**Six-axis laser welding robot on a pedestal**

**Who needs it and why**
- Sheet-metal and frame shops that now laser-weld by hand. They want repeatable seams on fixtures in front of and beside one robot.
- The product is a six-axis arm on its pedestal, with a wobble welding head, wire feeder, wire spool and supply conduit.
- The controller and the laser cabinet are separate products.

**Volume**
- 200 a year.

**Performance**
- Payload: 10 kg at the tool flange, including the head and its share of the conduit.
- Reach: at least 1.6 m from the vertical axis to the wrist centre.
- Turn about the vertical axis: at least 300°.
- Speed: at least 120°/s on the three main axes and 250°/s on the three wrist axes.
- Repeatability: ±0.1 mm.
- Wobble: the spot moves over at least 2.5 mm, in any direction.
- Wire: the operator can set it at least 1.5 mm to either side of the spot.

**Size and mass**
- Foot on the floor: at most 600 x 600 mm.
- Complete with a full spool: at most 400 kg.

**Must fit**
- Concrete floor; fixture tables 800 mm high.
- Tool flange to ISO 9409-1-50-4-M6.
- 1.2 mm wire on D300 spools to ISO 544, 15 kg.
- Fibre with QBH plug, 1064 nm; conduit 50 mm outside.
- Servo drives for 220 V.

**Safety, environment and service**
- Robot safety to ISO 10218-1. The arm holds its pose when power fails, and an overrun of a main axis is caught mechanically.
- The laser is blocked while the optics are open.
- Indoor workshop with spatter and grinding dust.
- The protective window is changed at the robot in under five minutes.

**Maker**
- A robot builder with machining, sheet-metal, welding, paint and assembly shops. It has suppliers for castings, forgings, mouldings, gears, rubber, drives and electronics.

# The design

**What the arm has to hold**

The worst case for the shoulder is the arm stretched out level. I estimate the upper arm at 25 kg, the elbow with drives and feeder at 43, the forearm at 15 and the wrist at 5, and add the 10 kg payload. Their levers give 25 x 0.4 + 43 x 0.79 + 15 x 1.29 + 5 x 1.63 + 10 x 1.88 = 90 kg m, or 890 N m. I allow 100 N for the conduit behind the arm, which adds 30 N m.

The head must stand beside the flange, because the fibre enters from above. Its beam axis lies 196 mm from the flange's centre and leans 17° to the flange's axis. So 10 kg on the beam axis has a lever of 187 mm about J6, which makes 18.4 N m.

**A serial arm, raised to the table**

A parallel link could drive the elbow from the turret and take the J3 motor off the arm, but its bars would limit how far the elbow folds. A plain serial arm keeps 150° up and 83° down there. Its links are 160 mm forward to the shoulder, 790 to the elbow, 150 up to the forearm's line and 840 to the wrist. Stretched out, that is 160 + 790 + √(840² + 150²) = 1,803 mm.

Bolted straight to the floor, the shoulder would sit 505 mm up, below the 800 mm table. A 460 mm pedestal lifts it to 965. The pedestal is a 250 mm square tube with four ribs between 20 mm plates, welded, then faced on top. The floor plate is 500 mm square and has twelve M20 anchors. J2's peak of 3,000 N m over 0.44 m loads each of the four anchors on one side with 1.7 kN.

**Keeping weight off the shoulder**

Putting the spool on the elbow would shorten the wire's path. But 15.7 kg at 0.79 m adds 122 N m and takes the shoulder to about 1,040 of its rated 1,100 N m, which leaves little for acceleration. The spool therefore hangs on the turret and only the feeder rides on the elbow. A liner 2.7 m long joins them.

The same sum picks the metals. An upper arm in iron with the same walls would weigh 25 x 7.1 / 2.7 = 66 kg and add 160 N m. Upper arm, elbow, neck, forearm and wrist are A356 aluminium, solution treated and aged. Base and turret carry their own weight close to the J1 axis and are ductile iron.

**Six drives**

| Axis | Motor and ratio | Static load | Rated | Speed |
|---|---|---|---|---|
| J1 | 2 kW, 147:1 | none on a level floor | 980 N m | 145°/s |
| J2 | 2 kW, 145:1 | 920 N m | 1,100 | 140 |
| J3 | 1.2 kW, 126:1 | 220 | 400 | 165 |
| J4 | 400 W, belt and 50:1 | 26 | 75 | 330 |
| J5 | 200 W, 80:1 | 26 | 38 | 360 |
| J6 | 200 W, 50:1 | 18.4 | 21 | 600 |

J3 carries (15 x 0.5 + 5 x 0.85 + 10 x 1.1) x 9.81 = 223 N m. J4 and J5 carry 10 kg at up to 248 mm and about 2 N m of the wrist's own weight.

J1 to J3 use cycloidal reducers, whose output bearings also carry the links. J2 and J3 have their motors in line. A motor in line on J1 would block the cables, so J1 has a hollow reducer with its motor 112.5 mm to one side, driving through a 4:1 gear pair. A fixed steel tube with a 57 mm bore guards the cables in the middle.

J4 to J6 use strain wave reducers. The J5 and J6 motors could sit on the wrist, but they would lengthen it and add 2.6 kg at the end of the arm. They sit in the forearm instead, 240 and 340 mm behind the wrist's axis, each with a toothed belt under a side cover. J6 goes on through a cross shaft and a pair of mitre gears. Its motor therefore also turns with J5, which the controller must correct.

The forearm hangs on J4's output by eight M6 screws on a 62 mm circle. The overhang of about 163 N m pulls the worst one with 4 x 163 / (8 x 0.062) = 1.3 kN, far below its preload.

**Catching an overrun**

On J1 a steel dog meets a 12 mm tongue on the base 3.5° past the range. The tongue is meant to bend and be replaced. J2 and J3 have two polyurethane buffers each. A J2 overrun brings an estimated 530 J, which one buffer takes at about 63 kN. That brings the root of the arm's stop block close to yield, so the arm is inspected after a full-speed crash. How close must be worked out before release, with the notch of the block's 5 mm fillet, and the block thickened if it would yield. Every motor has a spring-applied brake.

**Beam, wire and gas in one head**

Two scanners move the spot in two directions square to each other. A 254 mm lens turns a third of a degree of mirror into 254 x tan(2/3°) = 2.96 mm. The nozzle's 4.5 mm mouth leaves 0.77 mm on each side of that path.

Lens and protective window sit in drawers, each located by a dowel that also keeps it out of the other's slot. One M3 screw frees the window's drawer, and a threaded ring holds the glass in it. A proximity switch behind each drawer lies in the laser's enable. So does a third in the mirror chamber's lid, which faces a pad on the block below. Its face lies 3.5 mm above the lid's underside, so a lid laid on a steel bench doesn't pass for a closed one. The wire guide hangs on an M12 adjuster that moves it 2 mm either way.

**Cables that twist instead of bending**

Six cables start from three sockets in the base and are clamped. They then lie in a free loop about 1 m long up the J1 tube, so J1 twists them by 170° a metre. Two trunks enter and leave the upper arm along the J2 and J3 axes, held by glands. The wrist's leads pass through the hollow J4 reducer to a clip in the forearm. The conduit is gripped behind the elbow, so the weight behind it stays off the head, and it slides through two rings in front of that.

**How 200 a year shapes the pieces**

Dies would not pay at this number. The large hollow links are sand cast, with 1° to 3° of draft on most walls and 2 mm of stock on machined faces. Walls are 8 mm in elbow and forearm and 10 in the upper arm. Seats for motors and reducers are finished after casting, with the two of J2, and those of J3, in line. Flat plates are laser-cut, and the head's blocks are milled from 6061-T6. At ten joints a diamond pin beside the pilot or dowel sets the angle, so that two round pins do not fight over one distance there. The joint of base and pedestal has two round dowels 406 mm apart. They leave that distance almost no play, so one of them must become a diamond pin.

**Assembly and service**

J1, turret and base are joined on the bench and set on the pedestal. Motors, J2, upper arm and elbow follow, then the J4 unit, forearm and wrist. Belts are tensioned by sliding the motor plates in slots. Covers close on gaskets after the harness is in, and the dress pack and head go on last. A hatch at the forearm's root reaches its eight screws, so forearm and wrist come off as one.

**Check against the brief**

- Payload 10 kg: met for static torque on every axis. J6 is the tightest, at 18.4 of 21 N m. The head's mass, estimated at 7.3 to 9.3 kg, is still to be weighed; at the upper figure 0.7 kg is left for the conduit's share. A monitor on the head would use that up, so the camera's picture goes through the conduit to the laser cabinet. If head and share together still pass 10 kg, the head must be lightened further. The duty at full speed is to be tested.
- Reach: met, 1,803 mm.
- Turn: met by the axis, 340°. The conduit needs slack on the floor for it, to be tested.
- Speed: met by gearing, 140°/s at the slowest main axis and 330°/s at the slowest wrist axis. But J2's motor gives its rated torque only up to 2,000 rpm, or 83°/s. Whether it lifts the stretched arm at 120°/s is not shown and must be worked out from its torque curve; if it can't, J2 needs a larger motor.
- Repeatability: to be tested.
- Wobble: met, 2.96 mm. Wire setting: met, ±2 mm.
- Foot: met, 500 x 500 mm.
- Concrete floor: the plate is drilled for anchors, but their hold is not shown. The pull in a J2 crash, which is higher than that of the drive, has to be worked out for the anchors and concrete used.
- Mass: estimated at 336 kg, to be weighed.
- Flange, spool, wire, conduit, fibre plug and 220 V drives: met, to their given sizes.
- Table height: the shoulder stands 165 mm above it; access to the fixtures is to be tested.
- Holding without power: to be tested. There are brakes on all axes, but those of J4 to J6 act through belts, so a broken belt frees the axis. These belts are therefore changed after 6,000 hours of running or three years, whichever comes first, and checked for wear and tension every 500 hours.
- Overrun stops: fitted on J1 to J3; to be tested on J1 and J2, missed on J3 at full speed. In such a J3 crash the elbow may yield at its sharp corners, and downward the forearm can reach the turret, so that too calls for an inspection. Before release the force on one J3 buffer must be worked out, and from it the radius with which the elbow's corners stop such a crash without breaking. The model doesn't have these rounded corners yet; J3's stops are to be tested once the elbow has them. Conformity with ISO 10218-1 is still to be assessed.
- Laser blocked with the optics open: met at both drawers and at the mirror chamber's lid, where screws alone would let the laser fire with the lid off. The drawers' switches see the drawer and not the glass, so an empty drawer passes; that stays open until a sensor sees the glass. Missed at nose block, collimator, camera and both scanners: the laser can fire with one of them off, so each needs a switch of its own in the enable.
- Dust and spatter: gaskets and seals fitted, to be tested.
- Window change: to be tested.

The conduit is the main compromise. Its loop limits J5 to about 70° of fold, and with the wrist bent the head can meet the forearm before J6 has made half a turn. The controller's settings for this arm therefore stop J5 at 70° either way, and J6 before head and forearm come within 20 mm of each other.

design.py (build123d, millimetres) builds the pieces and their assembly, and ends with product, the parts list, where each made piece names the folder of its shop programs. Its other words: bodies: what moves as one, the first standing still; joins: how the copies of a body hold; joints: a tree, each at 0 in the pose drawn; couples: gears, screws, belts and cables; springs: their two ends; cables: drawn only; order: each copy with the way it comes from, and how far; show: about six seconds of the product at work; stands: false if it is held, hung or bolted down; mounted: what a wall, door or bench holds; yearly: how many are made in a year; spec: the ratings, loads, sizes and flows of such a product; drives: what moves each axis; tools: tool points with their payload. Part 1 of 5:

FILE: design.py
"""Six-axis laser welding robot on its pedestal, with wobble head, wire feeder, spool and conduit."""

import math
from collections import namedtuple
from functools import cache

from build123d import *


X, Y, Z = Vector(1, 0, 0), Vector(0, 1, 0), Vector(0, 0, 1)
LOW = (Align.CENTER, Align.CENTER, Align.MIN)
CUT = Mode.SUBTRACT
PITCH = {3: 0.5, 4: 0.7, 5: 0.8, 6: 1, 8: 1.25, 10: 1.5, 12: 1.75, 16: 2, 18.5: 0.5, 20: 1, 24: 1}  # over M16 they are fine threads
CLEAR = {3: 3.4, 4: 4.5, 5: 5.5, 6: 6.6, 8: 9, 10: 11, 12: 13.5, 16: 18}
STOCK = 2  # machining stock on castings
DRAFT = 1.5  # of cast walls
LEAD = 0.8  # lead-in chamfer of seats
PLAY, WIDE_PLAY = 0.04, 0.15  # of made pilots, off the shaft: in bored seats, and in milled ones over 100
H7, MILLED_OVER = 0.02, 0.06  # bought pilots are h7, so much under size; a seat for one that is only milled is so much over
TIGHT = 0.02  # of dowels
CORD, GROOVE, GROOVE_DEEP = 2, 2.8, 1.5  # O-rings are squeezed by a quarter
FINE_CORD, FINE_GROOVE, FINE_DEEP = 1.5, 2, 1.1  # those of the head
COVER_GASKET_T, COVER_GASKET_FITTED = 1, 0.8  # under the covers and lids of the arm
DOWEL, LARGE_DOWEL, SMALL_DOWEL = (6, 16), (10, 24), (4, 10)  # diameter, length; each stands half in its tight hole
# Beside a pilot or a dowel, a diamond pin only clocks: its head is so much under size and bears on two lands, which leave their distance free.
DIAMOND_UNDER, DIAMOND_LAND, DIAMOND_FLANK, DIAMOND_SUNK = 0.04, 1, 30, 0.5  # the head begins so far down in the tight hole
WASHERS = {5: (5.3, 10, 1), 6: (6.4, 12, 1.6), 10: (10.5, 20, 2)}  # ISO 7089, 300 HV: bore, outside, thickness

# kind: drill, tap, ream, bore, or seat (a bore with a lead-in). at: where it starts, or where the screw's head bears.
# head, sunk: the counterbore above that.
Hole = namedtuple("Hole", "kind at way d depth head sunk", defaults=(0, 0))
# Zero marks are slots on the two links of an axis, which take one flat gauge when it stands at zero. start, end: on the slot's floor.
Mark = namedtuple("Mark", "start end up height")
MARK_SLOT, MARK_DEEP = 4, 2


def drilled(spots, way, d, depth, head=0, sunk=0):
    return [Hole("drill", Vector(p), way, d, depth, head, sunk) for p in spots]


def tapped(spots, way, m, depth, head=0, sunk=0):
    return [Hole("tap", Vector(p), way, m, depth, head, sunk) for p in spots]


def reamed(spots, way, d, depth):
    return [Hole("ream", Vector(p), way, d, depth) for p in spots]


def dowel_holes(spots, way, size, tight=0):
    return reamed(spots, way, size[0] - tight, size[1] / 2 + 1)


def seat(at, way, d, depth):
    return Hole("seat", Vector(at), way, d, depth)


def sealed(holes):
    """The same holes with a recess at the mouth for a fine O-ring."""
    return [h._replace(at=h.at + h.way * FINE_DEEP, depth=h.depth - FINE_DEEP, head=h.d + 2 * FINE_GROOVE, sunk=FINE_DEEP) for h in holes]


def facing(at, way):
    """The plane through a point that looks along a direction."""
    return Plane(at, x_dir=Y if abs(way.X) > 0.999 else X - way * way.X, z_dir=way)


def polar(r, degrees):
    return r * math.cos(math.radians(degrees)), r * math.sin(math.radians(degrees))


def circle_of(plane, count, pcd, start=0, z=0):
    return [plane.from_local_coords((*polar(pcd / 2, start + 360 * k / count), z)) for k in range(count)]


def stepped(start, *steps):
    """Corners (r, z) of a row of cylinders, each given as (diameter, where it ends)."""
    starts = [start, *(end for _, end in steps)]
    return [p for (d, end), begin in zip(steps, starts) for p in ((d / 2, begin), (d / 2, end))]


def ring(outer, inner=None, edge=0.5):
    """The half section between two rows of corners, with its outside corners chamfered."""
    corners = outer + (inner or [(0, outer[0][1]), (0, outer[-1][1])])[::-1]
    points = []
    for a, b, c in zip(corners[-1:] + corners, corners, corners[1:] + corners[:1]):
        back, on = Vector(a) - Vector(b), Vector(c) - Vector(b)
        if edge and b[0] and on.normalized().cross(back.normalized()).Z > 0.95 and min(back.length, on.length) > 2 * edge:
            points += [tuple(Vector(b) + way.normalized() * edge)[:2] for way in (back, on)]
        else:
            points.append(b)
    return points


def outline(points, plane=Plane.XY):
    """A face from corners (u, v) or (u, v, radius)."""
    face = Face(Wire.make_polygon([p[:2] for p in points]))
    for p in points:
        if len(p) > 2:
            face = face.fillet_2d(p[2], [min(face.vertices(), key=lambda v: (Vector(v) - Vector(p[:2])).length)])
    return plane * (face if face.normal_at().Z > 0 else -face)


def oblong(u0, u1, v0, v1, radius=0):
    return [(u, v, radius) if radius else (u, v) for u, v in ((u0, v0), (u1, v0), (u1, v1), (u0, v1))]


def spun(profile, plane=Plane.XY):
    """A half section (r, z) revolved about the normal of a plane."""
    return plane * Solid.revolve(outline(profile, Plane.XZ), 360, Axis.Z)


def disc(plane, d, z0, z1, draft=0):
    """A cylinder, or a cone that narrows from z0 to z1."""
    return spun([(0, z0), (d / 2, z0), (d / 2 - abs(z1 - z0) * math.tan(math.radians(draft)), z1), (0, z1)], plane)


def block(x0, x1, y0, y1, z0, z1):
    return Solid.make_box(x1 - x0, y1 - y0, z1 - z0, Plane((x0, y0, z0)))


def pilot_d(d):
    """Of a bought unit."""
    return d - H7


def tap_drill(m):
    return round(m - PITCH[m] + 0.01, 1)


def ream_drill(d):
    return round(d - (0.2 if d <= 13 else 0.5), 1)


def cutters(holes):
    """What the holes take away; threads are plain, at the major diameter."""
    solids = []
    for h in holes:
        wall = stepped(0, (h.d, h.depth))
        if h.kind == "tap":
            wall += stepped(h.depth, (tap_drill(h.d), h.depth + 2.5 * PITCH[h.d]))
        if h.kind == "ream":
            wall += stepped(h.depth, (ream_drill(h.d), h.depth + 0.5))
        if h.kind == "seat":
            wall = [(h.d / 2 + LEAD, 0), (h.d / 2, LEAD), wall[1]]
        if h.head:
            wall = stepped(-h.sunk, (h.head, 0)) + wall
        solids.append(spun(ring(wall, edge=0), facing(h.at, h.way)))
    return solids


def drill_points(holes):
    """The cones at the ends of blind holes."""
    drills = [ream_drill(h.d) if h.kind == "seat" else h.d for h in holes]
    return [spun([(0, h.depth), (d / 2, h.depth), (0, h.depth + 0.3 * d)], facing(h.at, h.way)) for h, d in zip(holes, drills)]


def slots(marks):
    """What the zero marks take away."""
    with BuildPart() as cuts:
        for mark in marks:
            start, end = Vector(mark.start), Vector(mark.end)
            with BuildSketch(Plane((start + end) / 2, x_dir=end - start, z_dir=mark.up)):
                SlotCenterToCenter((end - start).length, MARK_SLOT)
            extrude(amount=mark.height)
    return list(cuts.solids())


def turned(profile, holes=()):
    """A round piece about Z, with its holes."""
    with BuildPart() as piece:
        revolve(outline(profile, Plane.XZ), Axis.Z)
        if holes:
            add(cutters(holes), mode=CUT)
    return piece.part


def plate(shape, thickness, holes=()):
    """A flat piece on XY, with its holes."""
    with BuildPart() as piece:
        extrude(outline(shape), thickness)
        if holes:
            add(cutters(holes), mode=CUT)
    return piece.part


def cover_gasket(face, opening, holes):
    with BuildPart() as gasket:
        extrude(face, COVER_GASKET_T, dir=Z)
        extrude(opening, COVER_GASKET_T, dir=Z, mode=CUT)
        add(cutters(holes), mode=CUT)
    return gasket.part


# ---------------------------------------------------------------- axes and pose

PEDESTAL_H = 460
J2_OUT, J2_UP = 160, 505
ARM_LENGTH = 790
J4_UP = 150
FOREARM_LENGTH = 840
FLANGE_OUT = 105
ARM_BACK, FOREARM_DOWN, WRIST_DOWN, HEAD_LEAN = 18, 20.5, 59.5, 7
HEAD_FLANGE = (196, 0, 387)  # the tool flange, from the nozzle's tip
BRACKET_BEND = 90 - FOREARM_DOWN - WRIST_DOWN + HEAD_LEAN

FLOOR = Location()
BASE = Pos(0, 0, PEDESTAL_H)
ARM = BASE * Pos(-J2_OUT, 0, J2_UP) * Rot(0, ARM_BACK, 0)
ELBOW = ARM * Pos(0, 0, ARM_LENGTH) * Rot(0, -ARM_BACK - FOREARM_DOWN, 0)
FORE = ELBOW * Pos(0, 0, J4_UP)
WRIST = FORE * Pos(-FOREARM_LENGTH, 0, 0) * Rot(0, -WRIST_DOWN, 0)
HEAD = WRIST * Pos(-FLANGE_OUT, 0, 0) * Rot(0, 90 - BRACKET_BEND, 0) * Pos(-Vector(HEAD_FLANGE))

# ---------------------------------------------------------------- bought drives

# Servo motors with brake and absolute encoder. The mounting face is z = 0 and the shaft points to +z.
Servo = namedtuple("Servo", "frame flange body cap_d cap pilot pilot_h pcd m shaft_d shaft key end_m")
SERVO_130 = Servo(130, 12, 180, 84, 45, 110, 6, 145, 8, 22, 55, 6, 6)
SERVO_110 = Servo(110, 12, 168, 84, 44, 95, 5, 130, 8, 19, 55, 6, 6)
SERVO_400 = Servo(60, 7, 100, 54, 25, 50, 3, 70, 5, 11, 25, 4, 4)
SERVO_200 = SERVO_400._replace(body=80)
SHOULDER = 6  # of a motor's shaft, above the mounting face
HUB_NECK_D, HUB_NECK = 27, 1  # the 130 frame's pilot is as high as that shoulder, so its gears bear on a neck and run clear of the case
KEY_TOP = {3: 1.2, 4: 1.5, 6: 2.5}  # DIN 6885 A: how far a key stands out of its shaft
KEY_ROOM = 0.3

# Reducers. The case's flange sits on z = 0 with its body below, and the output face lies at out_z.
Reducer = namedtuple("Reducer", "body_d body flange_d flange bolts pcd m core_d out_d out_z out_bolts out_pcd out_m bore ratio")
J1_GEAR = Reducer(199, 10, 250, 50, 12, 226, 10, 180, 199, 62, 9, 150, 12, 70, 36.75)  # hollow cycloidal, size 100C
J2_GEAR = Reducer(186, 31, 221, 20, 16, 204, 10, 160, 160, 41, 15, 125, 10, 0, 145)  # cycloidal, size 125N
J3_GEAR = Reducer(133, 26, 159, 18, 16, 147, 6, 110, 110, 32, 9, 80, 10, 0, 126)  # cycloidal, size 42N
J4_GEAR = Reducer(110, 36, 142, 12, 12, 128, 5, 100, 100, 24, 8, 62, 6, 36, 50)  # hollow strain wave, size 32
J5_GEAR = Reducer(72, 12.5, 92, 4, 8, 82, 4, 60, 64, -25, 8, 36, 5, 0, 80)  # strain wave, size 20
J6_GEAR = Reducer(62, 26, 86, 6, 8, 76, 4, 54, 64, 13, 8, 52, 4, 0, 50)  # strain wave, size 17
RACE = 0.1  # between a unit's fixed and moving parts
J1_HEAD_SUNK = 11
J1_INPUT_D, J1_INPUT_PCD, J1_INPUT_TOP = 100, 85, 16
J4_INPUT_D, J4_INPUT_END = 44, 83
DOWEL_D, DOWEL_L = DOWEL
DRAIN_R, DRAIN_ANGLE, DRAIN_D = 84, 80, 8  # where old grease leaves the J1 reducer
J6_DOWEL = (-J6_GEAR.out_pcd / 2, 0)

MODULE, PINION_TEETH, GEAR_TEETH, BACKLASH = 1.5, 30, 120, 0.1
J1_CENTRES = MODULE * (PINION_TEETH + GEAR_TEETH) / 2

# Where each drive sits, in the coordinates of the link that carries it.
J1_SEAT = facing((0, 0, 262), -Z)
J1_MOTOR = Plane((0, -J1_CENTRES, 362), x_dir=-Y, z_dir=-Z)
J2_SEAT = facing((-J2_OUT, 35, J2_UP), Y)
J2_MOTOR = Plane((-J2_OUT, -74, J2_UP), x_dir=-Z, z_dir=Y)
J2_OUTPUT = facing((0, J2_SEAT.origin.Y, 0), Y)
J3_SEAT = facing((0, 40, 0), Y)
J3_MOTOR = Plane((0, -118, 0), x_dir=-X, z_dir=Y)
J3_OUTPUT = facing((0, J3_SEAT.origin.Y, ARM_LENGTH), Y)
J4_SEAT = facing((-176, 0, 0), -X)
J4_CENTRES, J5_CENTRES, J6_CENTRES = 58.6, 240, 340  # for HTD 5M belts 280, 600 and 800 long
J4_MOTOR = Plane((-78, -J4_CENTRES, 0), x_dir=Y, z_dir=-X)
SIDE_Y, MOTOR_Y = 56, 50  # the forearm's cover faces and motor seats
J5_SEAT = facing((-FOREARM_LENGTH, SIDE_Y, 0), Y)
J5_CARRIER = facing((-FOREARM_LENGTH, -SIDE_Y, 0), -Y)
J5_OUTPUT = facing((0, SIDE_Y, 0), Y)
J5_MOTOR = Plane((J5_CENTRES - FOREARM_LENGTH, MOTOR_Y, 0), x_dir=-X, z_dir=Y)  # the sockets of these two look away from each other
J6_MOTOR = Plane((J6_CENTRES - FOREARM_LENGTH, -MOTOR_Y, 0), x_dir=X, z_dir=-Y)
J6_SEAT = facing((-78, 0, 0), -X)
J6_CROSS = facing((0, 0, 0), -Y)
TOOL_FACE = facing((-FLANGE_OUT, 0, 0), -X)


def motor_spots(servo, plane=Plane.XY, z=0):
    return circle_of(plane, 4, servo.pcd, 45, z)


def motor_seat(servo, plane):
    """The pilot's seat, with a recess at its mouth for an O-ring."""
    return Hole("bore", plane.offset(GROOVE_DEEP).origin, plane.z_dir, servo.pilot, servo.pilot_h + 1 - GROOVE_DEEP, servo.pilot + 2 * GROOVE, GROOVE_DEEP)


def case_spots(unit, plane=Plane.XY, z=0):
    if unit is J1_GEAR:
        return circle_of(plane, unit.bolts, unit.pcd, 90, z)[1:]  # the pinion takes the place of one bolt
    return circle_of(plane, unit.bolts, unit.pcd, 180 / unit.bolts, z)


def output_spots(unit, plane=Plane.XY, above=0):
    return circle_of(plane, unit.out_bolts, unit.out_pcd, 180 / unit.out_bolts, unit.out_z + above)


def output_threads(unit):
    return tapped(output_spots(unit), -Z if unit.out_z > 0 else Z, unit.out_m, 2.1 * unit.out_m)


def dowel_spots(unit, plane=Plane.XY):
    """A diamond pin clocks each large output; the forearm, which has no pilot, takes a dowel too."""
    return circle_of(plane, 2 if unit is J4_GEAR else 1, unit.out_pcd, 0, unit.out_z)


def shaft_thread(servo, end):
    return tapped([(0, 0, end)], -Z, servo.end_m, 2.5 * servo.end_m)


def key_on(servo, z0, z1, room=0):
    return block(0, servo.shaft_d / 2 + KEY_TOP[servo.key] + room, -servo.key / 2, servo.key / 2, z0, z1)


def sockets(servo):
    """Mouths of a motor's power and encoder sockets; both look along +x."""
    if servo.frame > 60:
        return Vector(servo.frame / 2 + 42, 0, -0.64 * servo.body), Vector(servo.cap_d / 2 + 51, 0, -servo.body - servo.cap / 2)
    return Vector(servo.frame / 2 + 12, 0, 30 - servo.body), Vector(servo.frame / 2 + 12, 0, 10 - servo.body)


def make_servo_case(servo):
    half, relief = servo.frame / 2, servo.pcd / math.sqrt(8) - servo.m - 0.5
    power, encoder = sockets(servo)
    rear = -servo.body - servo.cap
    with BuildPart() as case:
        with BuildSketch():
            Rectangle(servo.frame, servo.frame)
            chamfer(vertices(), servo.frame / 26)
        extrude(amount=-servo.flange)
        with BuildSketch(Plane.XY.offset(-servo.flange)):
            Rectangle(servo.frame - 2, servo.frame - 2)
            with GridLocations(2 * relief + half, 2 * relief + half, 2, 2):
                RectangleRounded(half, half, servo.m - 1, mode=CUT)
        extrude(amount=servo.flange - servo.body)
        add([spun(ring(stepped(rear, (servo.cap_d, -servo.body)), edge=2)), spun(ring(stepped(0, (pilot_d(servo.pilot), servo.pilot_h))))])
        if servo.frame > 60:
            add([block(half - 2, power.X - 18, -24, 24, power.Z - 27, power.Z + 27), block(25, encoder.X - 22, -19, 19, rear + 1, -servo.body - 1)])
            add([spun(ring(stepped(-22, (d, 0)), edge=1.5), facing(mouth, X)) for mouth, d in ((power, 34), (encoder, 30))])
            extrude(outline(oblong(-19, 19, -19, 19, 3), facing(power, X).offset(-18)), 3)
            add([disc(Plane((0, side * (servo.cap_d / 2 - 4), 0)), 13, rear + 2, -servo.body) for side in (1, -1)])  # ribs for the cap's screws
            add(cutters(drilled([(*polar(servo.cap_d / 2 - 5, a), rear) for a in (22, 90, 180, 270, 338)], Z, 5.5, 3)), mode=CUT)
        else:
            add([disc(facing(mouth, X), 15, -14, 0) for mouth in (power, encoder)])
        add(spun(ring(rotor_wall(servo, RACE)[:-2], edge=0)), mode=CUT)
        add(cutters(drilled(motor_spots(servo), -Z, CLEAR[servo.m], servo.flange)), mode=CUT)
    return case.part


def rotor_wall(servo, gap=0):
    journal = servo.shaft_d + 6 + gap
    return stepped(-servo.body - 10 - gap, (journal, -0.72 * servo.body - gap), (0.5 * servo.frame + 8 * gap, -20 + gap), (journal, SHOULDER),
                   (servo.shaft_d - 0.02, servo.shaft))


def make_servo_rotor(servo):
    with BuildPart() as rotor:
        revolve(outline(ring(rotor_wall(servo)), Plane.XZ), Axis.Z)
        add(key_on(servo, SHOULDER + 3, servo.shaft - 2))
        add(cutters(shaft_thread(servo, servo.shaft)), mode=CUT)
    return rotor.part


def grease_way(unit):
    """Through the J1 reducer, from the gear room to the drain."""
    return drilled([(*polar(DRAIN_R, -DRAIN_ANGLE), unit.out_z)], -Z, DRAIN_D, unit.out_z + unit.body) if unit is J1_GEAR else []


def make_reducer_case(unit, input_d):
    floor = 6 - unit.body
    inner = stepped(-unit.body, (input_d + RACE, floor), (unit.core_d + RACE, unit.flange))
    if unit is J5_GEAR:
        inner = stepped(-unit.body, (unit.core_d + RACE, -2), (input_d + RACE, 0), (30, unit.flange))
    sunk = J1_HEAD_SUNK if unit is J1_GEAR else 0
    holes = drilled(case_spots(unit, z=unit.flange - sunk), -Z, CLEAR[unit.m], unit.flange - sunk, 17.5 if sunk else 0, sunk)
    return turned(ring(stepped(-unit.body, (pilot_d(unit.body_d), 0), (unit.flange_d, unit.flange)), inner), holes + grease_way(unit))


def make_reducer_output(unit, input_d):
    floor = 6 - unit.body + RACE
    if unit is J5_GEAR:
        outer = stepped(unit.out_z, (pilot_d(unit.out_d), -unit.body - 0.5), (unit.core_d, -2 - RACE))
        return turned(ring(outer, stepped(unit.out_z, (0, -12), (input_d + RACE, -2 - RACE))), output_threads(unit))
    steps = [(unit.core_d, unit.flange + 0.5)] if unit.core_d != unit.out_d else []
    bore = [(unit.bore, unit.out_z - 3), (SLEEVE_RIM + 0.2, unit.out_z)] if unit is J4_GEAR else [(unit.bore, unit.out_z)]
    dowels = reamed(dowel_spots(unit), -Z, DOWEL_D, DOWEL_L / 2) if unit is not J6_GEAR else dowel_holes([(*J6_DOWEL, unit.out_z)], -Z, SMALL_DOWEL)
    return turned(ring(stepped(floor, *steps, (pilot_d(unit.out_d), unit.out_z)), stepped(floor, (input_d + RACE, floor + 18), *bore)),
                  output_threads(unit) + dowels + grease_way(unit))


def make_input_gear(unit, servo, reach):
    """The cycloidal reducer's input gear: a keyed sleeve, bolted to the motor's shaft. The reducer's seat lies reach above the motor's face."""
    end, tip = servo.shaft + 2, reach + 23 - unit.body
    inner = stepped(SHOULDER, (servo.shaft_d, end), (CLEAR[servo.end_m], servo.shaft + INPUT_GRIP), (11, tip))
    neck = [(HUB_NECK_D, SHOULDER + HUB_NECK)] if servo is SERVO_130 else []
    with BuildPart() as shaft:
        revolve(outline(ring(stepped(SHOULDER, *neck, (40, end + 6), (RV_INPUT_D, tip)), inner), Plane.XZ), Axis.Z)
        add(key_on(servo, SHOULDER, end, KEY_ROOM), mode=CUT)
    return shaft.part


INPUT_GRIP = 18
RV_INPUT_D, WAVE_INPUT_D, SLEEVE_RIM = 24, 18, 48
J1_INPUT_THREADS = tapped(circle_of(Plane.XY, 6, J1_INPUT_PCD, 0, -J1_INPUT_TOP), Z, 5, 11)


def make_j1_input():
    return turned(ring(stepped(-J1_INPUT_TOP, (J1_INPUT_D - PLAY, 13)), stepped(-J1_INPUT_TOP, (J1_GEAR.bore, 13))), J1_INPUT_THREADS)


def make_j4_input():
    with BuildPart() as shaft:
        revolve(outline(ring(stepped(-J4_INPUT_END, (J4_INPUT_D - 0.02, -13)), stepped(-J4_INPUT_END, (J4_GEAR.bore, -13))), Plane.XZ), Axis.Z)
        add([block(x0, x1, -15, 15, -J4_INPUT_END, -60) for x0, x1 in ((J4_FLAT, 30), (-30, -J4_FLAT))], mode=CUT)
    return shaft.part


def make_j5_input():
    end = SERVO_200.shaft - SHOULDER
    with BuildPart() as shaft:
        revolve(outline(ring(stepped(-11.5, (WAVE_INPUT_D, 0), (SERVO_200.shaft_d - 0.02, end))), Plane.XZ), Axis.Z)
        add(key_on(SERVO_200, 3, end - 2))
        add(cutters(shaft_thread(SERVO_200, end)), mode=CUT)
    return shaft.part


def make_j6_input():
    centre = J6_SEAT.origin.X
    with BuildPart() as shaft:
        revolve(outline(ring(stepped(centre + MITRE_TIP, (MITRE_BORE - 0.02, centre + MITRE_SEAT), (WAVE_INPUT_D, -3))), Plane.XZ), Axis.Z)
        add([Pos(0, 0, centre) * (MITRE_KEY_SEAT * make_key(*MITRE_KEY)), *cutters(mitre_thread(centre))], mode=CUT)
    return shaft.part


# ---------------------------------------------------------------- pedestal

PLATE_T, FLOOR_SIDE, TOP_SIDE, VENT_D = 20, 500, 400, 100
COLUMN, COLUMN_WALL, COLUMN_R, RIB_T = 250, 8, 12, 12
TOP_T, TOP_ISLAND = PLATE_T - STOCK, 280  # the top plate is faced after welding, but for its middle under the base
COLUMN_H = PEDESTAL_H - PLATE_T - TOP_T
ANCHOR, ANCHOR_INNER, FOOT_BOLT = 220, 100, 155
CORNERS = [(1, 1), (-1, 1), (-1, -1), (1, -1)]
ANCHOR_HOLES = drilled([(a * u, b * v, PLATE_T) for a, b in CORNERS for u, v in ((ANCHOR, ANCHOR), (ANCHOR, ANCHOR_INNER), (ANCHOR_INNER, ANCHOR))], -Z, 22,
                       PLATE_T)  # for M20 anchors
PLATE_VENT = drilled([(0, 0, PLATE_T)], -Z, VENT_D, PLATE_T)
TOP_THREADS = tapped([(a * FOOT_BOLT, b * FOOT_BOLT, TOP_T) for a, b in CORNERS], -Z, 16, TOP_T + 4)
FOOT_DOWEL_SPOTS = [(side * 118, side * 165) for side in (1, -1)]
TOP_DOWELS = dowel_holes([(*p, TOP_T) for p in FOOT_DOWEL_SPOTS], -Z, LARGE_DOWEL, TIGHT)
TOP_TOOLING = drilled(circle_of(Plane.XY, 4, 200, 45, PLATE_T), -Z, 8, PLATE_T)  # they hold it on the mill
RIB_SHAPE = [(0, 0), (121, 0), (121, 20, 10), (33, 92, 10), (33, 365, 10), (73, 394, 10), (73, COLUMN_H), (0, COLUMN_H)]


def make_floor_plate():
    return plate(oblong(-FLOOR_SIDE / 2, FLOOR_SIDE / 2, -FLOOR_SIDE / 2, FLOOR_SIDE / 2, 20), PLATE_T, ANCHOR_HOLES + PLATE_VENT)


def make_top_plate():
    with BuildPart() as top:
        extrude(outline(oblong(-TOP_SIDE / 2, TOP_SIDE / 2, -TOP_SIDE / 2, TOP_SIDE / 2, 10)), TOP_T)
        Cylinder(TOP_ISLAND / 2, PLATE_T, align=LOW)
        add(cutters(TOP_THREADS + TOP_DOWELS + TOP_TOOLING + PLATE_VENT), mode=CUT)
    return top.part


def make_column():
    with BuildPart() as column:
        with BuildSketch():
            RectangleRounded(COLUMN, COLUMN, COLUMN_R)
            RectangleRounded(COLUMN - 2 * COLUMN_WALL, COLUMN - 2 * COLUMN_WALL, COLUMN_R - COLUMN_WALL, mode=CUT)
        extrude(amount=COLUMN_H)
    return column.part


def make_rib():
    return plate(RIB_SHAPE, RIB_T)


# ---------------------------------------------------------------- base

FOOT_SIDE, FOOT_R, FOOT_RELIEF, FOOT_H, FOOT_PAD = 370, 30, 7, 28, 95
DRUM_H, STEP_H, STEP_R = 200, 209, 140
DECK_Z = 178
BOX_END, BOX_HALF, WINDOW_HALF = 223, 120, 96
BOX_COLLAR, BOX_COLLAR_H = 126, 5  # the rib where the box leaves the drum
TUBE_D, TUBE_BORE, TUBE_RIM, TUBE_RIM_T, TUBE_TOP = 65, 57, 96, 4, 325
TUBE_FLOOR = DRUM_H - 10
FOOT_HOLES = drilled([(a * FOOT_BOLT, b * FOOT_BOLT, 16) for a, b in CORNERS], -Z, CLEAR[16], 16, 26, FOOT_H - 16)
BASE_TOOLING = drilled([(a * 80, b * 173, FOOT_H) for a, b in CORNERS], -Z, 8, FOOT_H - FOOT_RELIEF)  # they hold the casting on the mill
DECK_GRIP = 20
DECK_HOLES = drilled(output_spots(J1_GEAR, J1_SEAT, DECK_GRIP), Z, CLEAR[J1_GEAR.out_m], DECK_GRIP, 22, 2)
BASE_SEATS = [seat((0, 0, STEP_H), -Z, J1_GEAR.out_d + MILLED_OVER, STEP_H - DRUM_H), seat((0, 0, DRUM_H), -Z, TUBE_RIM, DRUM_H - TUBE_FLOOR)]
BASE_DOWEL = reamed(dowel_spots(J1_GEAR, J1_SEAT), -Z, DOWEL_D - TIGHT, 10)
FOOT_DOWELS = dowel_holes([(*p, 0) for p in FOOT_DOWEL_SPOTS], Z, LARGE_DOWEL)
J1_ZERO = polar(150, -15)  # at zero a pin drops through the turret's table into the base
BASE_ZERO = reamed([(*J1_ZERO, DRUM_H)], -Z, DOWEL_D, 10)
DRAIN_WAY, DRAIN_Z, DRAIN_OUT = -Vector(polar(1, DRAIN_ANGLE)), 189, 166.5
DRAIN_THREAD = tapped([(*polar(DRAIN_OUT, DRAIN_ANGLE), DRAIN_Z)], DRAIN_WAY, 10, 14)
DRAIN_HOLES = (drilled([(*polar(DRAIN_R, DRAIN_ANGLE), DRUM_H)], -Z, DRAIN_D - 1, DRUM_H - DRAIN_Z)
               + drilled([DRAIN_THREAD[0].at], DRAIN_WAY, tap_drill(10), DRAIN_OUT - DRAIN_R + 5))
TUBE_THREADS = tapped(circle_of(Plane.XY, 4, 81, 45, TUBE_FLOOR), -Z, 5, 10)
TUBE_GROOVE = (TUBE_D - 2, TUBE_D - 2 + 2 * GROOVE)  # for the O-ring under the tube's rim, inside its screws
STOP_SPOTS = [(203, -35), (203, 35)]
STOP_THREADS = tapped([(*p, DRUM_H) for p in STOP_SPOTS], -Z, 10, 15)
PANEL = Plane((BOX_END, 0, 104), x_dir=Y, z_dir=X)
PANEL_SPOTS = [(u, v) for u in (-106, 106) for v in (-72, 0, 72)] + [(0, -87), (0, 87)]
PANEL_THREADS = tapped([PANEL.from_local_coords(p) for p in PANEL_SPOTS], -X, 5, 10)
# A block clamp to DIN 3015-1, size 6, hangs on two posts under the deck. It squeezes a rubber insert with a bore for each cable,
# and so keeps the twist and the pull of J1 off the sockets
CLIP_ANGLE, CLIP_R, CLIP_Z = 80, 105, 110
CLIP_L, CLIP_H, CLIP_W, CLIP_BOLT, CLIP_BORE, CLIP_GAP = 86, 66, 30, 33, 45, 0.8
CLIP = Plane((*polar(CLIP_R, CLIP_ANGLE), CLIP_Z), x_dir=(*polar(1, CLIP_ANGLE), 0), z_dir=(*polar(1, CLIP_ANGLE - 90), 0))
CLIP_THREADS = tapped([CLIP.from_local_coords((u, CLIP_H / 2)) for u in (-CLIP_BOLT, CLIP_BOLT)], Z, 6, 16)
CLIP_GRIP = CLIP_H - 7
EARTH_THREAD = tapped([(BOX_END - 12, 84, 38)], -X, 5, 12)


@cache
def base_outside():
    """The base as cast, with the core print behind its connector box."""
    half = FOOT_SIDE / 2
    with BuildPart() as base:
        extrude(outline(oblong(-half, half, -half, half, FOOT_R), Plane.XY.offset(FOOT_RELIEF)), FOOT_H - FOOT_RELIEF, taper=DRAFT)
        pad = [(FOOT_PAD, half), (FOOT_PAD, 135), (135, FOOT_PAD), (half, FOOT_PAD), (half, half, FOOT_R)]
        for turn in range(0, 360, 90):
            extrude(outline(pad, Plane.XY.offset(FOOT_RELIEF).rotated((0, 0, turn))), FOOT_RELIEF + STOCK, dir=-Z, taper=DRAFT)
        top = DRUM_H + STOCK
        revolve(outline([(0, 10), (172, 10), (166, top, 8), (STEP_R + 1, top), (STEP_R - 1, STEP_H + STOCK), (0, STEP_H + STOCK)], Plane.XZ), Axis.Z)
        extrude(outline(oblong(90, BOX_END + 30, -BOX_HALF, BOX_HALF, 10), Plane.XY.offset(FOOT_RELIEF)), top - FOOT_RELIEF, taper=1.1)
        feet = edges().filter_by_position(Axis.Z, FOOT_H - 0.1,
                                          FOOT_H + 0.1).filter_by(lambda e: abs(e.center().X) < 176 and abs(e.center().Y) < 176 and e.center().length < 205)
        fillet(feet + edges().filter_by_position(Axis.Z, 100, 130).filter_by_position(Axis.X, 100, 130), 4)
        collar = oblong(90, BOX_COLLAR, -BOX_HALF - BOX_COLLAR_H, BOX_HALF + BOX_COLLAR_H, 5)
        extrude(outline(collar, Plane.XY.offset(FOOT_H - 2)), top - FOOT_H + 2, taper=1.1)
    return base.part


@cache
def base_room():
    with BuildPart() as room:
        revolve(outline([(0, -30), (159, -30), (160, FOOT_RELIEF), (155, DECK_Z, 12), (56, DECK_Z), (50, DECK_Z - 7), (28, DECK_Z - 7),
                         (28, TUBE_FLOOR + STOCK), (TUBE_RIM / 2 - STOCK, TUBE_FLOOR + STOCK),
                         (TUBE_RIM / 2 - STOCK, DRUM_H + STOCK), (J1_GEAR.out_d / 2 - STOCK, DRUM_H + STOCK), (J1_GEAR.out_d / 2 - STOCK, STEP_H + STOCK),
                         (0, STEP_H + STOCK)], Plane.XZ), Axis.Z)
        extrude(outline(oblong(-WINDOW_HALF, WINDOW_HALF, 26, DECK_Z - 1, 12), Plane.YZ.offset(100)), BOX_END - 100)
        extrude(outline(oblong(72, 110, 10, 50, 8), Plane.YZ.offset(EARTH_THREAD[0].at.X)), -60, mode=CUT)
        add([disc(facing(h.at, Z), 20, 0, 40, -3) for h in CLIP_THREADS], mode=CUT)
        add(block(BOX_END, BOX_END + 40, -BOX_HALF - 5, BOX_HALF + 5, 0, STEP_H))
    return room.part


def make_base():
    with BuildPart() as base:
        add(base_outside())
        add(base_room(), mode=CUT)
        add([disc(Plane.XY, 600, -10, 0), disc(Plane.XY, 600, STEP_H, STEP_H + 10)], mode=CUT)
        revolve(outline(oblong(STEP_R - 4, 300, DRUM_H, STEP_H + 5), Plane.XZ), Axis.Z, mode=CUT)
        add(cutters(BASE_SEATS), mode=CUT)
        revolve(outline(oblong(TUBE_GROOVE[0] / 2, TUBE_GROOVE[1] / 2, TUBE_FLOOR - GROOVE_DEEP, TUBE_FLOOR), Plane.XZ), Axis.Z, mode=CUT)
        add(cutters(FOOT_HOLES + BASE_TOOLING + DECK_HOLES + BASE_DOWEL + TUBE_THREADS + STOP_THREADS + PANEL_THREADS + EARTH_THREAD + CLIP_THREADS), mode=CUT)
        add(cutters(FOOT_DOWELS + BASE_ZERO + DRAIN_THREAD + DRAIN_HOLES), mode=CUT)
    return base.part


TUBE_PROFILE = ring(stepped(0, (TUBE_RIM - PLAY, TUBE_RIM_T), (TUBE_D, TUBE_TOP - TUBE_FLOOR)), stepped(0, (TUBE_BORE, TUBE_TOP - TUBE_FLOOR)), 1)
TUBE_HOLES = drilled([(h.at.X, h.at.Y, TUBE_RIM_T) for h in TUBE_THREADS], -Z, CLEAR[5], TUBE_RIM_T)


def make_cable_tube():
    return turned(TUBE_PROFILE, TUBE_HOLES)


def make_harness_clamp():
    """One half; the harness runs through it along z."""
    with BuildPart() as half:
        with BuildSketch():
            add(outline(oblong(-CLIP_L / 2, CLIP_L / 2, CLIP_GAP / 2, CLIP_H / 2)))
            Circle(CLIP_BORE / 2, mode=CUT)
        extrude(amount=CLIP_W / 2, both=True)
        heads = [(u, CLIP_GRIP - CLIP_H / 2, 0) for u in (-CLIP_BOLT, CLIP_BOLT)]
        add(cutters(drilled(heads, -Y, CLEAR[6], CLIP_H / 2, 11, CLIP_H - CLIP_GRIP)), mode=CUT)
    return half.part


def make_harness_insert():
    return turned(ring(stepped(-CLIP_W / 2, (CLIP_BORE + INSERT_OVER, CLIP_W / 2))),
                  [Hole("drill", Vector(u, v, -CLIP_W / 2), Z, bore[2] - CABLE_GRIP, CLIP_W) for bore, (u, v) in BUNDLE.items()])


# The stop's soft tongue holds the drive's peak torque. In an overrun at full speed it folds at about 25 kN, takes 500 J, and is renewed.
STOP_H, TONGUE_T = 43, 12
STOP_HALF = [(146, TONGUE_T / 2, 3), (184, TONGUE_T / 2, 10), (184, 58, 4), (BOX_END, 58, 4)]
STOP_SHAPE = [(x, -y, r) for x, y, r in STOP_HALF] + STOP_HALF[::-1]
STOP_HOLES = drilled([(*p, STOP_H - 11) for p in STOP_SPOTS], -Z, CLEAR[10], STOP_H - 11, 18, 11)


def make_j1_stop():
    return plate(STOP_SHAPE, STOP_H, STOP_HOLES)


# The connector panel closes the box; the battery board and its cells stand on its inner side.
PANEL_T, GASKET_T, GASKET_FITTED = 3, 1.5, 1.2
PANEL_SHAPE = oblong(-115, 115, -94, 94, 5)
PANEL_HOLES = drilled([(*p, PANEL_T) for p in PANEL_SPOTS], -Z, CLEAR[5], PANEL_T)
SOCKET_SPOTS, SOCKET_THREAD, SOCKET_FLATS = [(u, -32) for u in (-66, -6, 54)], 40, 46  # power of J3 to J6, power of J1 and J2, signals
BOARD_SIZE, BOARD_T, BOARD_AT, STANDOFF = (70, 44), 1.6, (-42, 40), 12
BOARD_HOLE, BOARD_PLUG_X = 3.2, 22
BOARD_SPOTS = [(a * (BOARD_SIZE[0] / 2 - 4.5), b * (BOARD_SIZE[1] / 2 - 4.5)) for a, b in CORNERS]
STANDOFF_SPOTS = [(BOARD_AT[0] + u, BOARD_AT[1] + v) for u, v in BOARD_SPOTS]
STANDOFF_HOLES = drilled([(*p, PANEL_T) for p in STANDOFF_SPOTS], -Z, 4.2, PANEL_T)
SOCKET_HOLES = drilled([(*p, PANEL_T) for p in SOCKET_SPOTS], -Z, SOCKET_THREAD + 0.5, PANEL_T)
CELLS_AT = (50, 36)
CELL_THREADS = tapped([(0, v, 0) for v in (-20, 20)], -Z, 4, 10)
CELL_HOLES = drilled([(CELLS_AT[0], CELLS_AT[1] + h.at.Y, PANEL_T) for h in CELL_THREADS], -Z, CLEAR[4], PANEL_T)
PANEL_EARTH = drilled([(24, -64, PANEL_T)], -Z, CLEAR[5], PANEL_T)


def make_connector_panel():
    return plate(PANEL_SHAPE, PANEL_T, PANEL_HOLES + SOCKET_HOLES + STANDOFF_HOLES + CELL_HOLES + PANEL_EARTH)


def make_panel_gasket():
    with BuildPart() as gasket:
        extrude(outline(PANEL_SHAPE), GASKET_T)
        extrude(outline(oblong(-WINDOW_HALF, WINDOW_HALF, -78, 73, 12)), GASKET_T, mode=CUT)
        add(cutters(PANEL_HOLES), mode=CUT)
    return gasket.part


def make_battery_board():
    u, v = BOARD_SIZE[0] / 2, BOARD_SIZE[1] / 2
    return plate(oblong(-u, u, -v, v), BOARD_T, drilled([(*p, BOARD_T) for p in BOARD_SPOTS], -Z, BOARD_HOLE, BOARD_T))


def make_battery_pack():
    with BuildPart() as pack:
        extrude(outline(oblong(-31, 31, -30, 30, 3)), -14)
        add([disc(facing((u, 0, -24), Y), 26, -25, 25) for u in (-14, 14)])
        add(cutters(CELL_THREADS), mode=CUT)
    return pack.part


def make_base_socket():
    with BuildPart() as socket:
        revolve(outline(ring(stepped(-16, (SOCKET_THREAD, 0), (42, 52), (45, 82), (34, 96)), edge=2), Plane.XZ), Axis.Z)
        with BuildSketch():
            RegularPolygon(SOCKET_FLATS / 2, 6, major_radius=False)
        extrude(amount=44)
    return socket.part


def make_nut(m, flats, height):
    with BuildPart() as nut:
        with BuildSketch():
            RegularPolygon(flats / 2, 6, major_radius=False)
            Circle(m / 2, mode=CUT)
        extrude(amount=height)
    return nut.part


TERMINAL_T, TERMINAL_L = 1, 18


def make_ring_terminal():
    """Its barrel points to +x."""
    with BuildPart() as terminal:
        with BuildSketch():
            Circle(5)
            add(outline(oblong(0, TERMINAL_L, -2.5, 2.5)))
            Circle(2.65, mode=CUT)
        extrude(amount=TERMINAL_T)
        add(disc(facing((0, 0, 3.2), X), 5.6, TERMINAL_L - 9, TERMINAL_L))
    return terminal.part


# ---------------------------------------------------------------- turret

TABLE_Z, TABLE_TOP, TABLE_R, TABLE_FACE_R = J1_SEAT.origin.Z, 288, 166, 128
HOOD_R, HOOD_TOP = 108, 335
HOOD_ROOM = 320
RING_R, RING_RIM, RING_FRONT, RING_BACK, WEB_Y, BACK_WALL = 123, 12, -38, 55, -20, 14
CORE_DRAFT = 1  # of the shoulder, from its back face
STOP_FILLET = 5  # at the roots of the J2 stops
LUG_X, LUG_W, LUG_Y, LUG_Z = 79, 40, 174, 275
SEAL = (TUBE_D, 85, 10)  # DIN 3760 AS 65 x 85 x 10
SEAL_Z = 312
# The pinion is drawn against the motor shaft's shoulder by the shaft's end screw, and its far end runs in a bearing in the turret
SHAFT_BEARING, WRIST_BEARING = (15, 28, 7), (40, 52, 7)  # 6902-2RS and 6808-2RS
K5, BOND = 0.01, 0.03  # journals over size, and seats over size
GEAR_ROOM_R, PINION_FLOOR = 94.5, 291
PINION_SEAT = seat((0, -J1_CENTRES, PINION_FLOOR), -Z, SHAFT_BEARING[1] + H7, 11)
SHOULDER_AXIS = facing((-J2_OUT, 0, J2_UP), Y)
J1_CASE_THREADS = tapped(case_spots(J1_GEAR, J1_SEAT), Z, J1_GEAR.m, 18.5)
J1_MOTOR_THREADS = tapped(motor_spots(SERVO_130, J1_MOTOR), -Z, SERVO_130.m, 17)
J2_CASE_THREADS = tapped(case_spots(J2_GEAR, J2_SEAT), -Y, J2_GEAR.m, 23)
J2_MOTOR_THREADS = tapped(motor_spots(SERVO_130, J2_MOTOR), Y, SERVO_130.m, 16)
# The seats of motors and reducers set the gears' mesh: they are finished to H7, the two of J2 in line.
TURRET_SEATS = {"J1 reducer": seat(J1_SEAT.origin, Z, J1_GEAR.body_d, J1_GEAR.body + 0.5), "seal": seat((0, 0, SEAL_Z), Z, SEAL[1], SEAL[2] + 1),
                "J1 motor": motor_seat(SERVO_130, J1_MOTOR), "J2 motor": motor_seat(SERVO_130, J2_MOTOR),
                "J2 flange": seat(SHOULDER_AXIS.from_local_coords((0, 0, RING_BACK)), -Y, J2_GEAR.flange_d + 1, RING_BACK - J2_SEAT.origin.Y),
                "J2 reducer": seat(J2_SEAT.origin, -Y, J2_GEAR.body_d, J2_GEAR.body + 1)}
LUG_THREADS = [h for side in (1, -1) for h in tapped([(x, side * LUG_Y, LUG_Z) for x in (-LUG_X, LUG_X)], Y * -side, 10, 24)]
DOG_X, DOG_BOLT_Y, DOG_Z = -150, 26, TABLE_Z + STOCK
DOG_THREADS = tapped([(DOG_X, y, DOG_Z) for y in (-DOG_BOLT_Y, DOG_BOLT_Y)], Z, 8, 17)

DOG_SPIGOT_X, DOG_SPIGOT_D, DOG_SPIGOT_L = 2, 16, 14  # it takes the blow off the screws
DOG_SEAT = reamed([(DOG_X + DOG_SPIGOT_X, 0, DOG_Z)], Z, DOG_SPIGOT_D, DOG_SPIGOT_L + 1)
TURRET_ZERO = reamed([(*J1_ZERO, DOG_Z)], Z, DOWEL_D, TABLE_TOP - DOG_Z + 1)
TURRET_MARKS = [Mark(*[(-J2_OUT, RING_BACK - MARK_DEEP, J2_UP + r) for r in (J2_GEAR.flange_d / 2, RING_R + 8)], Y, MARK_DEEP + STOCK)]
TABLE_TOOLING = drilled([(*polar(150, a), TABLE_TOP) for a in (25, 108, 240, 335)], -Z, 8,
                        TABLE_TOP - DOG_Z)  # they hold the casting on the mill
# The harness is made up on the bench: its largest plug, of 34, passes each way, which a split rubber insert then closes.
CABLE_HOLE, INSERT_L, INSERT_BORES, TRUNK_BORES = 45, 12, (-9.5, 10), (9.5, -10)
MAIN_LEADS, TRUNKS, J3_LEADS, WRIST_LEADS = (12, 6), (18, 16), (9, 5), (6.5, 5)  # diameters for power and for signals
BUSH_HOLE = 70
INSERT_OVER, CABLE_GRIP = 0.8, 0.4  # rubber inserts are so much over their hole, and those that grip so much under their cables
# At each end of the J2 and J3 loops a gland holds the trunks: two screws draw its plates together, and the rubber between them swells
# against the hole and the trunks. Its front plate stands out of the hole, and keeps them off the drilled edge
GLAND_T, GLAND_RUBBER, GLAND_BOLT = 6, 20, 15
GLAND_L = GLAND_RUBBER + 2 * GLAND_T
GLAND_THREADS = tapped([(0, v, 0) for v in (-GLAND_BOLT, GLAND_BOLT)], Z, 4, GLAND_T)
GLAND_HOLES = drilled([h.at for h in GLAND_THREADS], Z, CLEAR[4], GLAND_T)
# Where the leads of J1, those of J2 and the trunks pass the bush over the tube: x, y, diameter.
BUSH_BORES = [[(*p, d) for p, d in zip(spots, sizes)] for spots, sizes in (
    ([(16, 8), (7, 19)], MAIN_LEADS), ([(1, 4), (-8, 21)], MAIN_LEADS), ([(u, -16) for u in TRUNK_BORES], TRUNKS))]
# Where each of these cables lies in the bundle in the base, and the bundle's way there as angle, radius and height
# The service loop, from the sockets to the clamp, lets the panel come out by PANEL_OUT for wiring and for new cells.
# The twist loop, from the clamp round the drum and up the tube to the bush, is 1 m long and lies free: J1 twists it by 170 degrees a metre.
BUNDLE = dict(zip(sum(BUSH_BORES, []), [(10.5, 7), (4.5, 17), (-4, 10), (-15.5, 7), (8.5, -8.5), (-10, -7)]))
SERVICE_LOOP = [(-55, 118, 100), (-100, 130, 115), (-145, 130, 115), (170, 128, 115), (125, 112, 112)]
TWIST_LOOP = [(40, 116, 86), (0, 128, 38), (-45, 128, 30), (-90, 128, 30), (-135, 128, 30), (-178, 128, 30), (151, 105, 41), (117, 60, 71), (79, 13, 127),
              (0, 0, DECK_Z - 7)]
PANEL_OUT, BUNDLE_ROLL = 150, 120  # over the service loop the bundle turns so far, to meet its sockets
TURRET_CABLE_HOLES = (drilled([(RING_R - J2_OUT + 1, 13, 381)], -X, CABLE_HOLE, RING_RIM + 3)
                      + drilled([(0, RING_BACK + STOP_FILLET, 403)], -Y, CABLE_HOLE, BACK_WALL + STOP_FILLET))
WEB_PADS = [(SHOULDER_AXIS.from_local_coords((*polar(93, a), WEB_Y - 5)), a) for a in (90, 180, 270)]
WEB_THREADS = [h for at, a in WEB_PADS for h in tapped([at + (Z if a == 180 else X) * s for s in (-8, 8)], Y, 6, 9)]
RING_PLUG_WAY = (-X).rotate(Axis.Y, 21)
TURRET_PLUGS = (tapped([Vector(-J2_OUT, 0, J2_UP) + RING_PLUG_WAY * (RING_R + 2) + Y * -5], -RING_PLUG_WAY, 10, 38)
                + tapped([(0, -J1_CENTRES - 57, 316)], Y, 10, 28))
HOOD_VENT = tapped([(-82, -8, HOOD_TOP)], -Z, 10, HOOD_TOP - HOOD_ROOM + 3.5)  # J1 is greased with this plug and the base's drain open
J2_RANGE, STOP_MARGIN = (-155, 85), 2  # from upright; the stops lie just beyond
ARM_STOP_X, ARM_STOP_TOP, ARM_STOP_Y, BUFFER_R, BUFFER_Y = (-47, -11), 169, 72, 144, 89
# At full speed and reach the arm brings 317 J, its rotor 90 J, and its weight 125 J over the buffer's stroke.
BUFFER_D, BUFFER_H, BUFFER_M = 50, 45, 10  # one takes these 532 J in 21 mm at 63 kN, and 625 J when squeezed by half
STOP_LUG, STOP_LUG_Y = oblong(-BUFFER_D / 2 - 1, BUFFER_D / 2 + 2, BUFFER_H, BUFFER_H + 48, 4), BUFFER_Y + BUFFER_D / 2 - 1
STOP_LUG_BACKS = (BACK_WALL, 60)  # the rear lug, which takes the arm's weight too, runs on along the shoulder's rim
# Where the block on the upper arm meets each buffer: x runs outward, and z into the buffer.
J2_STOPS = [Plane(Pos(-J2_OUT, 0, J2_UP) * Rot(0, limit + side * STOP_MARGIN, 0) * Plane((x, BUFFER_Y, BUFFER_R), x_dir=Z, z_dir=X * side).location)
            for limit, x, side in zip(J2_RANGE, ARM_STOP_X, (-1, 1))]
BUFFER_SEAT = BUFFER_H + (BUFFER_Y - RING_BACK) * math.tan(math.radians(CORE_DRAFT))
J2_BUFFER_THREADS = [h for stop in J2_STOPS for h in tapped([stop.offset(BUFFER_SEAT).origin],
                                                            (stop.z_dir - Y * math.tan(math.radians(CORE_DRAFT))).normalized(), BUFFER_M, 18)]


def upright_side(inset):
    """The shoulder seen along its axis: a ring that runs down to the table on a 45 degree slope."""
    r = RING_R - inset
    slope = Vector(-J2_OUT, J2_UP) + Vector(polar(r, 225))
    foot, rear = -138 + inset, -J2_OUT + r
    with BuildSketch(Plane.XZ) as side:
        with BuildLine():
            FilletPolyline(slope, (foot, slope.Y - (foot - slope.X)), (foot, TABLE_TOP - 4), radius=30 + inset)
            Polyline((foot, TABLE_TOP - 4), (rear, TABLE_TOP - 4), (rear, J2_UP))
            ThreePointArc((rear, J2_UP), (-J2_OUT, J2_UP + r), slope)
        make_face()
    return side.sketch.moved(Pos(0, RING_BACK, 0))


def shoulder_pocket():
    """The room inside the shoulder's rim, which widens to the front."""
    with BuildPart() as pocket:
        extrude(upright_side(RING_RIM + 1.5).moved(Pos(0, -BACK_WALL, 0)), 160, dir=-Y)
        draft(faces().filter_by(lambda f: abs(f.normal_at().Y) < 0.5 and f.center().Z > TABLE_TOP), Plane.XZ.offset(BACK_WALL - RING_BACK), -CORE_DRAFT)
    return pocket.part


@cache
def turret_table():
    """The part of the turret that the pattern forms."""
    with BuildPart() as table:
        revolve(outline([(0, TABLE_Z - STOCK), (TABLE_FACE_R, TABLE_Z - STOCK), (TABLE_FACE_R + 2, DOG_Z), (TABLE_R - 1, DOG_Z), (TABLE_R, TABLE_TOP),
                         (HOOD_R + 2, TABLE_TOP, 6), (HOOD_R, HOOD_TOP, 6), (0, HOOD_TOP)], Plane.XZ), Axis.Z)
        for x in (-LUG_X, LUG_X):
            for y0, y1 in ((115, LUG_Y + STOCK), (-LUG_Y - STOCK, -115)):
                extrude(outline(oblong(x - LUG_W / 2, x + LUG_W / 2, y0, y1, 3), Plane.XY.offset(TABLE_TOP)), TABLE_TOP - DOG_Z, dir=-Z, taper=DRAFT)
    return table.part


@cache
def turret_upright():
    """The shoulder and the J1 motor's boss, which cores form."""
    motor_z, back = J1_MOTOR.origin.Z, Plane.XZ.offset(-RING_BACK)
    with BuildPart() as upright:
        extrude(upright_side(-1), 160, dir=-Y)
        draft(faces().filter_by(lambda f: abs(f.normal_at().Y) < 0.5 and f.center().Z > TABLE_TOP), back, CORE_DRAFT)
        add(shoulder_pocket(), mode=CUT)
        extrude(outline([(RING_FRONT, 700), (RING_FRONT, 400, 150), (-90, 300), (-90, 280), (-120, 280), (-120, 700)], Plane.YZ.offset(-300)), 200, mode=CUT)
        add(block(-100, 0, -120, RING_FRONT, 280, 700), mode=CUT)
        fillet(edges().filter_by(lambda e: e.bounding_box().max.Y < RING_FRONT + 0.1 and e.length > 20), 3)
        add(disc(SHOULDER_AXIS, 2 * RING_R - RING_RIM, WEB_Y, RING_BACK - 1))
        extrude(outline([(-J2_OUT + 20, J2_UP + RING_R - 2), (-8, J2_UP + RING_R + 2, 22), (78, TABLE_TOP - 4), (-100, TABLE_TOP - 4), (-100, J2_UP)], back),
                BACK_WALL, taper=CORE_DRAFT)
        eye = outline([(-72, 610, 4), (-22, 611, 10), (-10, 545, 4)], back.offset(BACK_WALL))
        extrude(-eye, BACK_WALL, taper=CORE_DRAFT, mode=CUT)  # lifting eye
        add(disc(SHOULDER_AXIS, J2_GEAR.flange_d + 12, RING_BACK - 2, RING_BACK + STOCK))
        for stop, behind in zip(J2_STOPS, STOP_LUG_BACKS):
            root = outline(STOP_LUG, Plane.XZ).moved(stop.location).moved(Pos(0, RING_BACK - BUFFER_Y, 0))
            for way, height in ((-Y, behind), (Y, STOP_LUG_Y - RING_BACK)):
                extrude(root if root.normal_at().dot(way) > 0 else -root, height, taper=CORE_DRAFT)
            fillet(edges(Select.LAST).group_by(Axis.Y)[0], STOP_FILLET)
        extrude(outline(oblong(-J2_OUT - 15, -J2_OUT + 15, J2_UP + RING_R - 5, J2_UP + RING_R + 7, 3), back), 25, taper=3)  # pad for the zero mark
        extrude(outline(oblong(-71, 71, -71, 71, 11), facing((-J2_OUT, WEB_Y + STOCK, J2_UP), -Y)), WEB_Y - J2_MOTOR.origin.Y + 2 * STOCK, taper=CORE_DRAFT)
        fillet(edges(Select.NEW), 5)
        for at, angle in WEB_PADS:
            with BuildSketch(facing(at, -Y).offset(-7)):
                SlotOverall(35, 18, rotation=angle + 90)
            extrude(amount=7, taper=3)
        add([disc(facing(h.at, h.way), 28, 0, 9) for h in TURRET_PLUGS])
        add(spun([(0, TABLE_TOP - 4), (38, TABLE_TOP - 4), (54, 302, 12), (55, motor_z - 13), (0, motor_z - 13)], Plane((0, -J1_CENTRES, 0))))
        with BuildSketch(J1_MOTOR.offset(-STOCK)):
            Rectangle(134, 134)
            chamfer(vertices(), 8)
        extrude(amount=14 + STOCK)
    return upright.part


@cache
def turret_room():
    motor_z, reducer_y = J1_MOTOR.origin.Z, J2_SEAT.origin.Y
    gears = [(0, TABLE_Z - STOCK), (GEAR_ROOM_R, TABLE_Z - STOCK), (GEAR_ROOM_R, HOOD_ROOM, 6), (52, HOOD_ROOM), (50, SEAL_Z - STOCK),
             (SEAL[1] / 2 - STOCK, SEAL_Z - STOCK), (SEAL[1] / 2 - STOCK, SEAL_Z + SEAL[2] - 1), (BUSH_HOLE / 2, SEAL_Z + SEAL[2] - 1),
             (BUSH_HOLE / 2, HOOD_TOP), (0, HOOD_TOP)]
    pinion = [(0, PINION_FLOOR), (28, PINION_FLOOR), (28, 300), (42, 314), (42, motor_z + STOCK), (0, motor_z + STOCK)]
    shoulder = stepped(J2_MOTOR.origin.Y - STOCK, (96, -10.5), (J2_GEAR.body_d - 2 * STOCK, reducer_y + STOCK), (J2_GEAR.flange_d - 3, RING_BACK + STOCK))
    return [spun(gears), spun(pinion, Plane((0, -J1_CENTRES, 0))), spun(ring(shoulder, edge=0), SHOULDER_AXIS)]


def make_turret():
    with BuildPart() as turret:
        add([turret_table(), turret_upright()])
        add(turret_room(), mode=CUT)
        add([disc(J1_SEAT, 300, 0, 5), disc(J1_MOTOR, 182, -5, 0) & block(-70, 70, -190, -44, 300, 400), disc(J2_MOTOR, 200, -5, 0),
             disc(SHOULDER_AXIS, 2 * RING_R - 6, RING_BACK, RING_BACK + 5), disc(Plane.XY, 106, SEAL_Z - 5, SEAL_Z)], mode=CUT)
        add([block(-110, 110, y0, y1, TABLE_Z, TABLE_TOP + 2) for y0, y1 in ((LUG_Y, 180), (-180, -LUG_Y))], mode=CUT)
        add(cutters([*TURRET_SEATS.values(), PINION_SEAT]) + drill_points([PINION_SEAT]), mode=CUT)
        add(cutters(J1_CASE_THREADS + J1_MOTOR_THREADS + J2_CASE_THREADS + J2_MOTOR_THREADS + LUG_THREADS + DOG_THREADS + TABLE_TOOLING
                    + TURRET_CABLE_HOLES + WEB_THREADS + TURRET_PLUGS + HOOD_VENT + J2_BUFFER_THREADS + DOG_SEAT + TURRET_ZERO), mode=CUT)
        add(slots(TURRET_MARKS), mode=CUT)
    return turret.part


def make_shaft_seal(size):
    """As sold: its lip and its dust lip are tight on the shaft, and its rim in the seat."""
    shaft, rim, width, wall = size[0] / 2, size[1] / 2 + 0.15, size[2], (size[1] - size[0]) / 10
    return turned([(shaft + 0.5, 2), (shaft + 2 * wall, 2), (shaft + 2 * wall, width - 2), (rim - wall, width - 2), (rim - wall, 0), (rim, 0), (rim, width),
                   (shaft - 0.1, width), (shaft + 0.8, width - 1.5), (shaft - 0.2 * wall, 3.5)])


DOG_T, DOG_H, DOG_D, DOG_POST_X = 10, 49, 24, -10
DOG_SHAPE = oblong(-24, 12, -37, 37, 8)
DOG_HOLES = drilled([(0, y, DOG_T) for y in (-DOG_BOLT_Y, DOG_BOLT_Y)], -Z, CLEAR[8], DOG_T)


def make_j1_dog():
    with BuildPart() as dog:
        extrude(outline(DOG_SHAPE), DOG_T)
        with Locations((DOG_POST_X, 0, 0)):
            Cylinder(DOG_D / 2, DOG_H, align=LOW)
        with Locations((DOG_SPIGOT_X, 0, -DOG_SPIGOT_L)):
            Cylinder((DOG_SPIGOT_D - PLAY) / 2, DOG_SPIGOT_L, align=LOW)
        add(cutters(DOG_HOLES), mode=CUT)
    return dog.part


def make_grease_plug():
    with BuildPart() as plug:
        revolve(outline(ring(stepped(-9, (10, 0), (18, 3))), Plane.XZ), Axis.Z)
        with BuildSketch(Plane.XY.offset(3)):
            RegularPolygon(6.5, 6, major_radius=False)
        extrude(amount=5)
    return plug.part


def make_buffer(height=BUFFER_H, stud=15):
    return turned(ring(stepped(-stud, (BUFFER_M, 0), (BUFFER_D, height)), edge=1))


def gear_outline(teeth):
    """Involute teeth of 20 degrees, the first on +x."""
    pitch, alpha = MODULE * teeth / 2, math.radians(20)
    base, root, tip = pitch * math.cos(alpha), pitch - 1.25 * MODULE, pitch + MODULE

    def half_angle(r):
        a = math.acos(min(base / r, 1))
        return math.degrees((math.pi * MODULE / 2 - BACKLASH) / (2 * pitch) + math.tan(alpha) - alpha - math.tan(a) + a)

    edges = []
    for k in range(teeth):
        turn, step = 360 * k / teeth, 360 / teeth
        rise, fall = ([Vector(polar(r, turn + side * half_angle(r))) for r in (root, pitch, tip)] for side in (-1, 1))
        edges += [Edge.make_three_point_arc(*rise), Edge.make_line(rise[2], fall[2]), Edge.make_three_point_arc(*fall[::-1]),
                  Edge.make_line(fall[0], polar(root, turn + step - half_angle(root)))]
    return Face(Wire(edges))


GEAR_Z, GEAR_W, GEAR_WEB, GEAR_HUB = TABLE_Z + J1_INPUT_TOP - 2, 18, 10, 20  # the hub lifts the teeth to the motor's shaft
GEAR_H = GEAR_HUB + GEAR_W
GEAR_PROFILE = ring(stepped(0, (114, GEAR_HUB), (MODULE * (GEAR_TEETH + 2), GEAR_H)),
                    stepped(0, (J1_INPUT_D, 2), (J1_GEAR.bore, GEAR_WEB), (98, GEAR_HUB + GEAR_WEB), (156, GEAR_H)))
GEAR_HOLES = drilled(circle_of(Plane.XY, 6, J1_INPUT_PCD, 0, GEAR_WEB), -Z, CLEAR[5], GEAR_WEB - 2)
PINION_W, PINION_L = 20, J1_MOTOR.origin.Z - SHOULDER - GEAR_Z - GEAR_HUB + 1
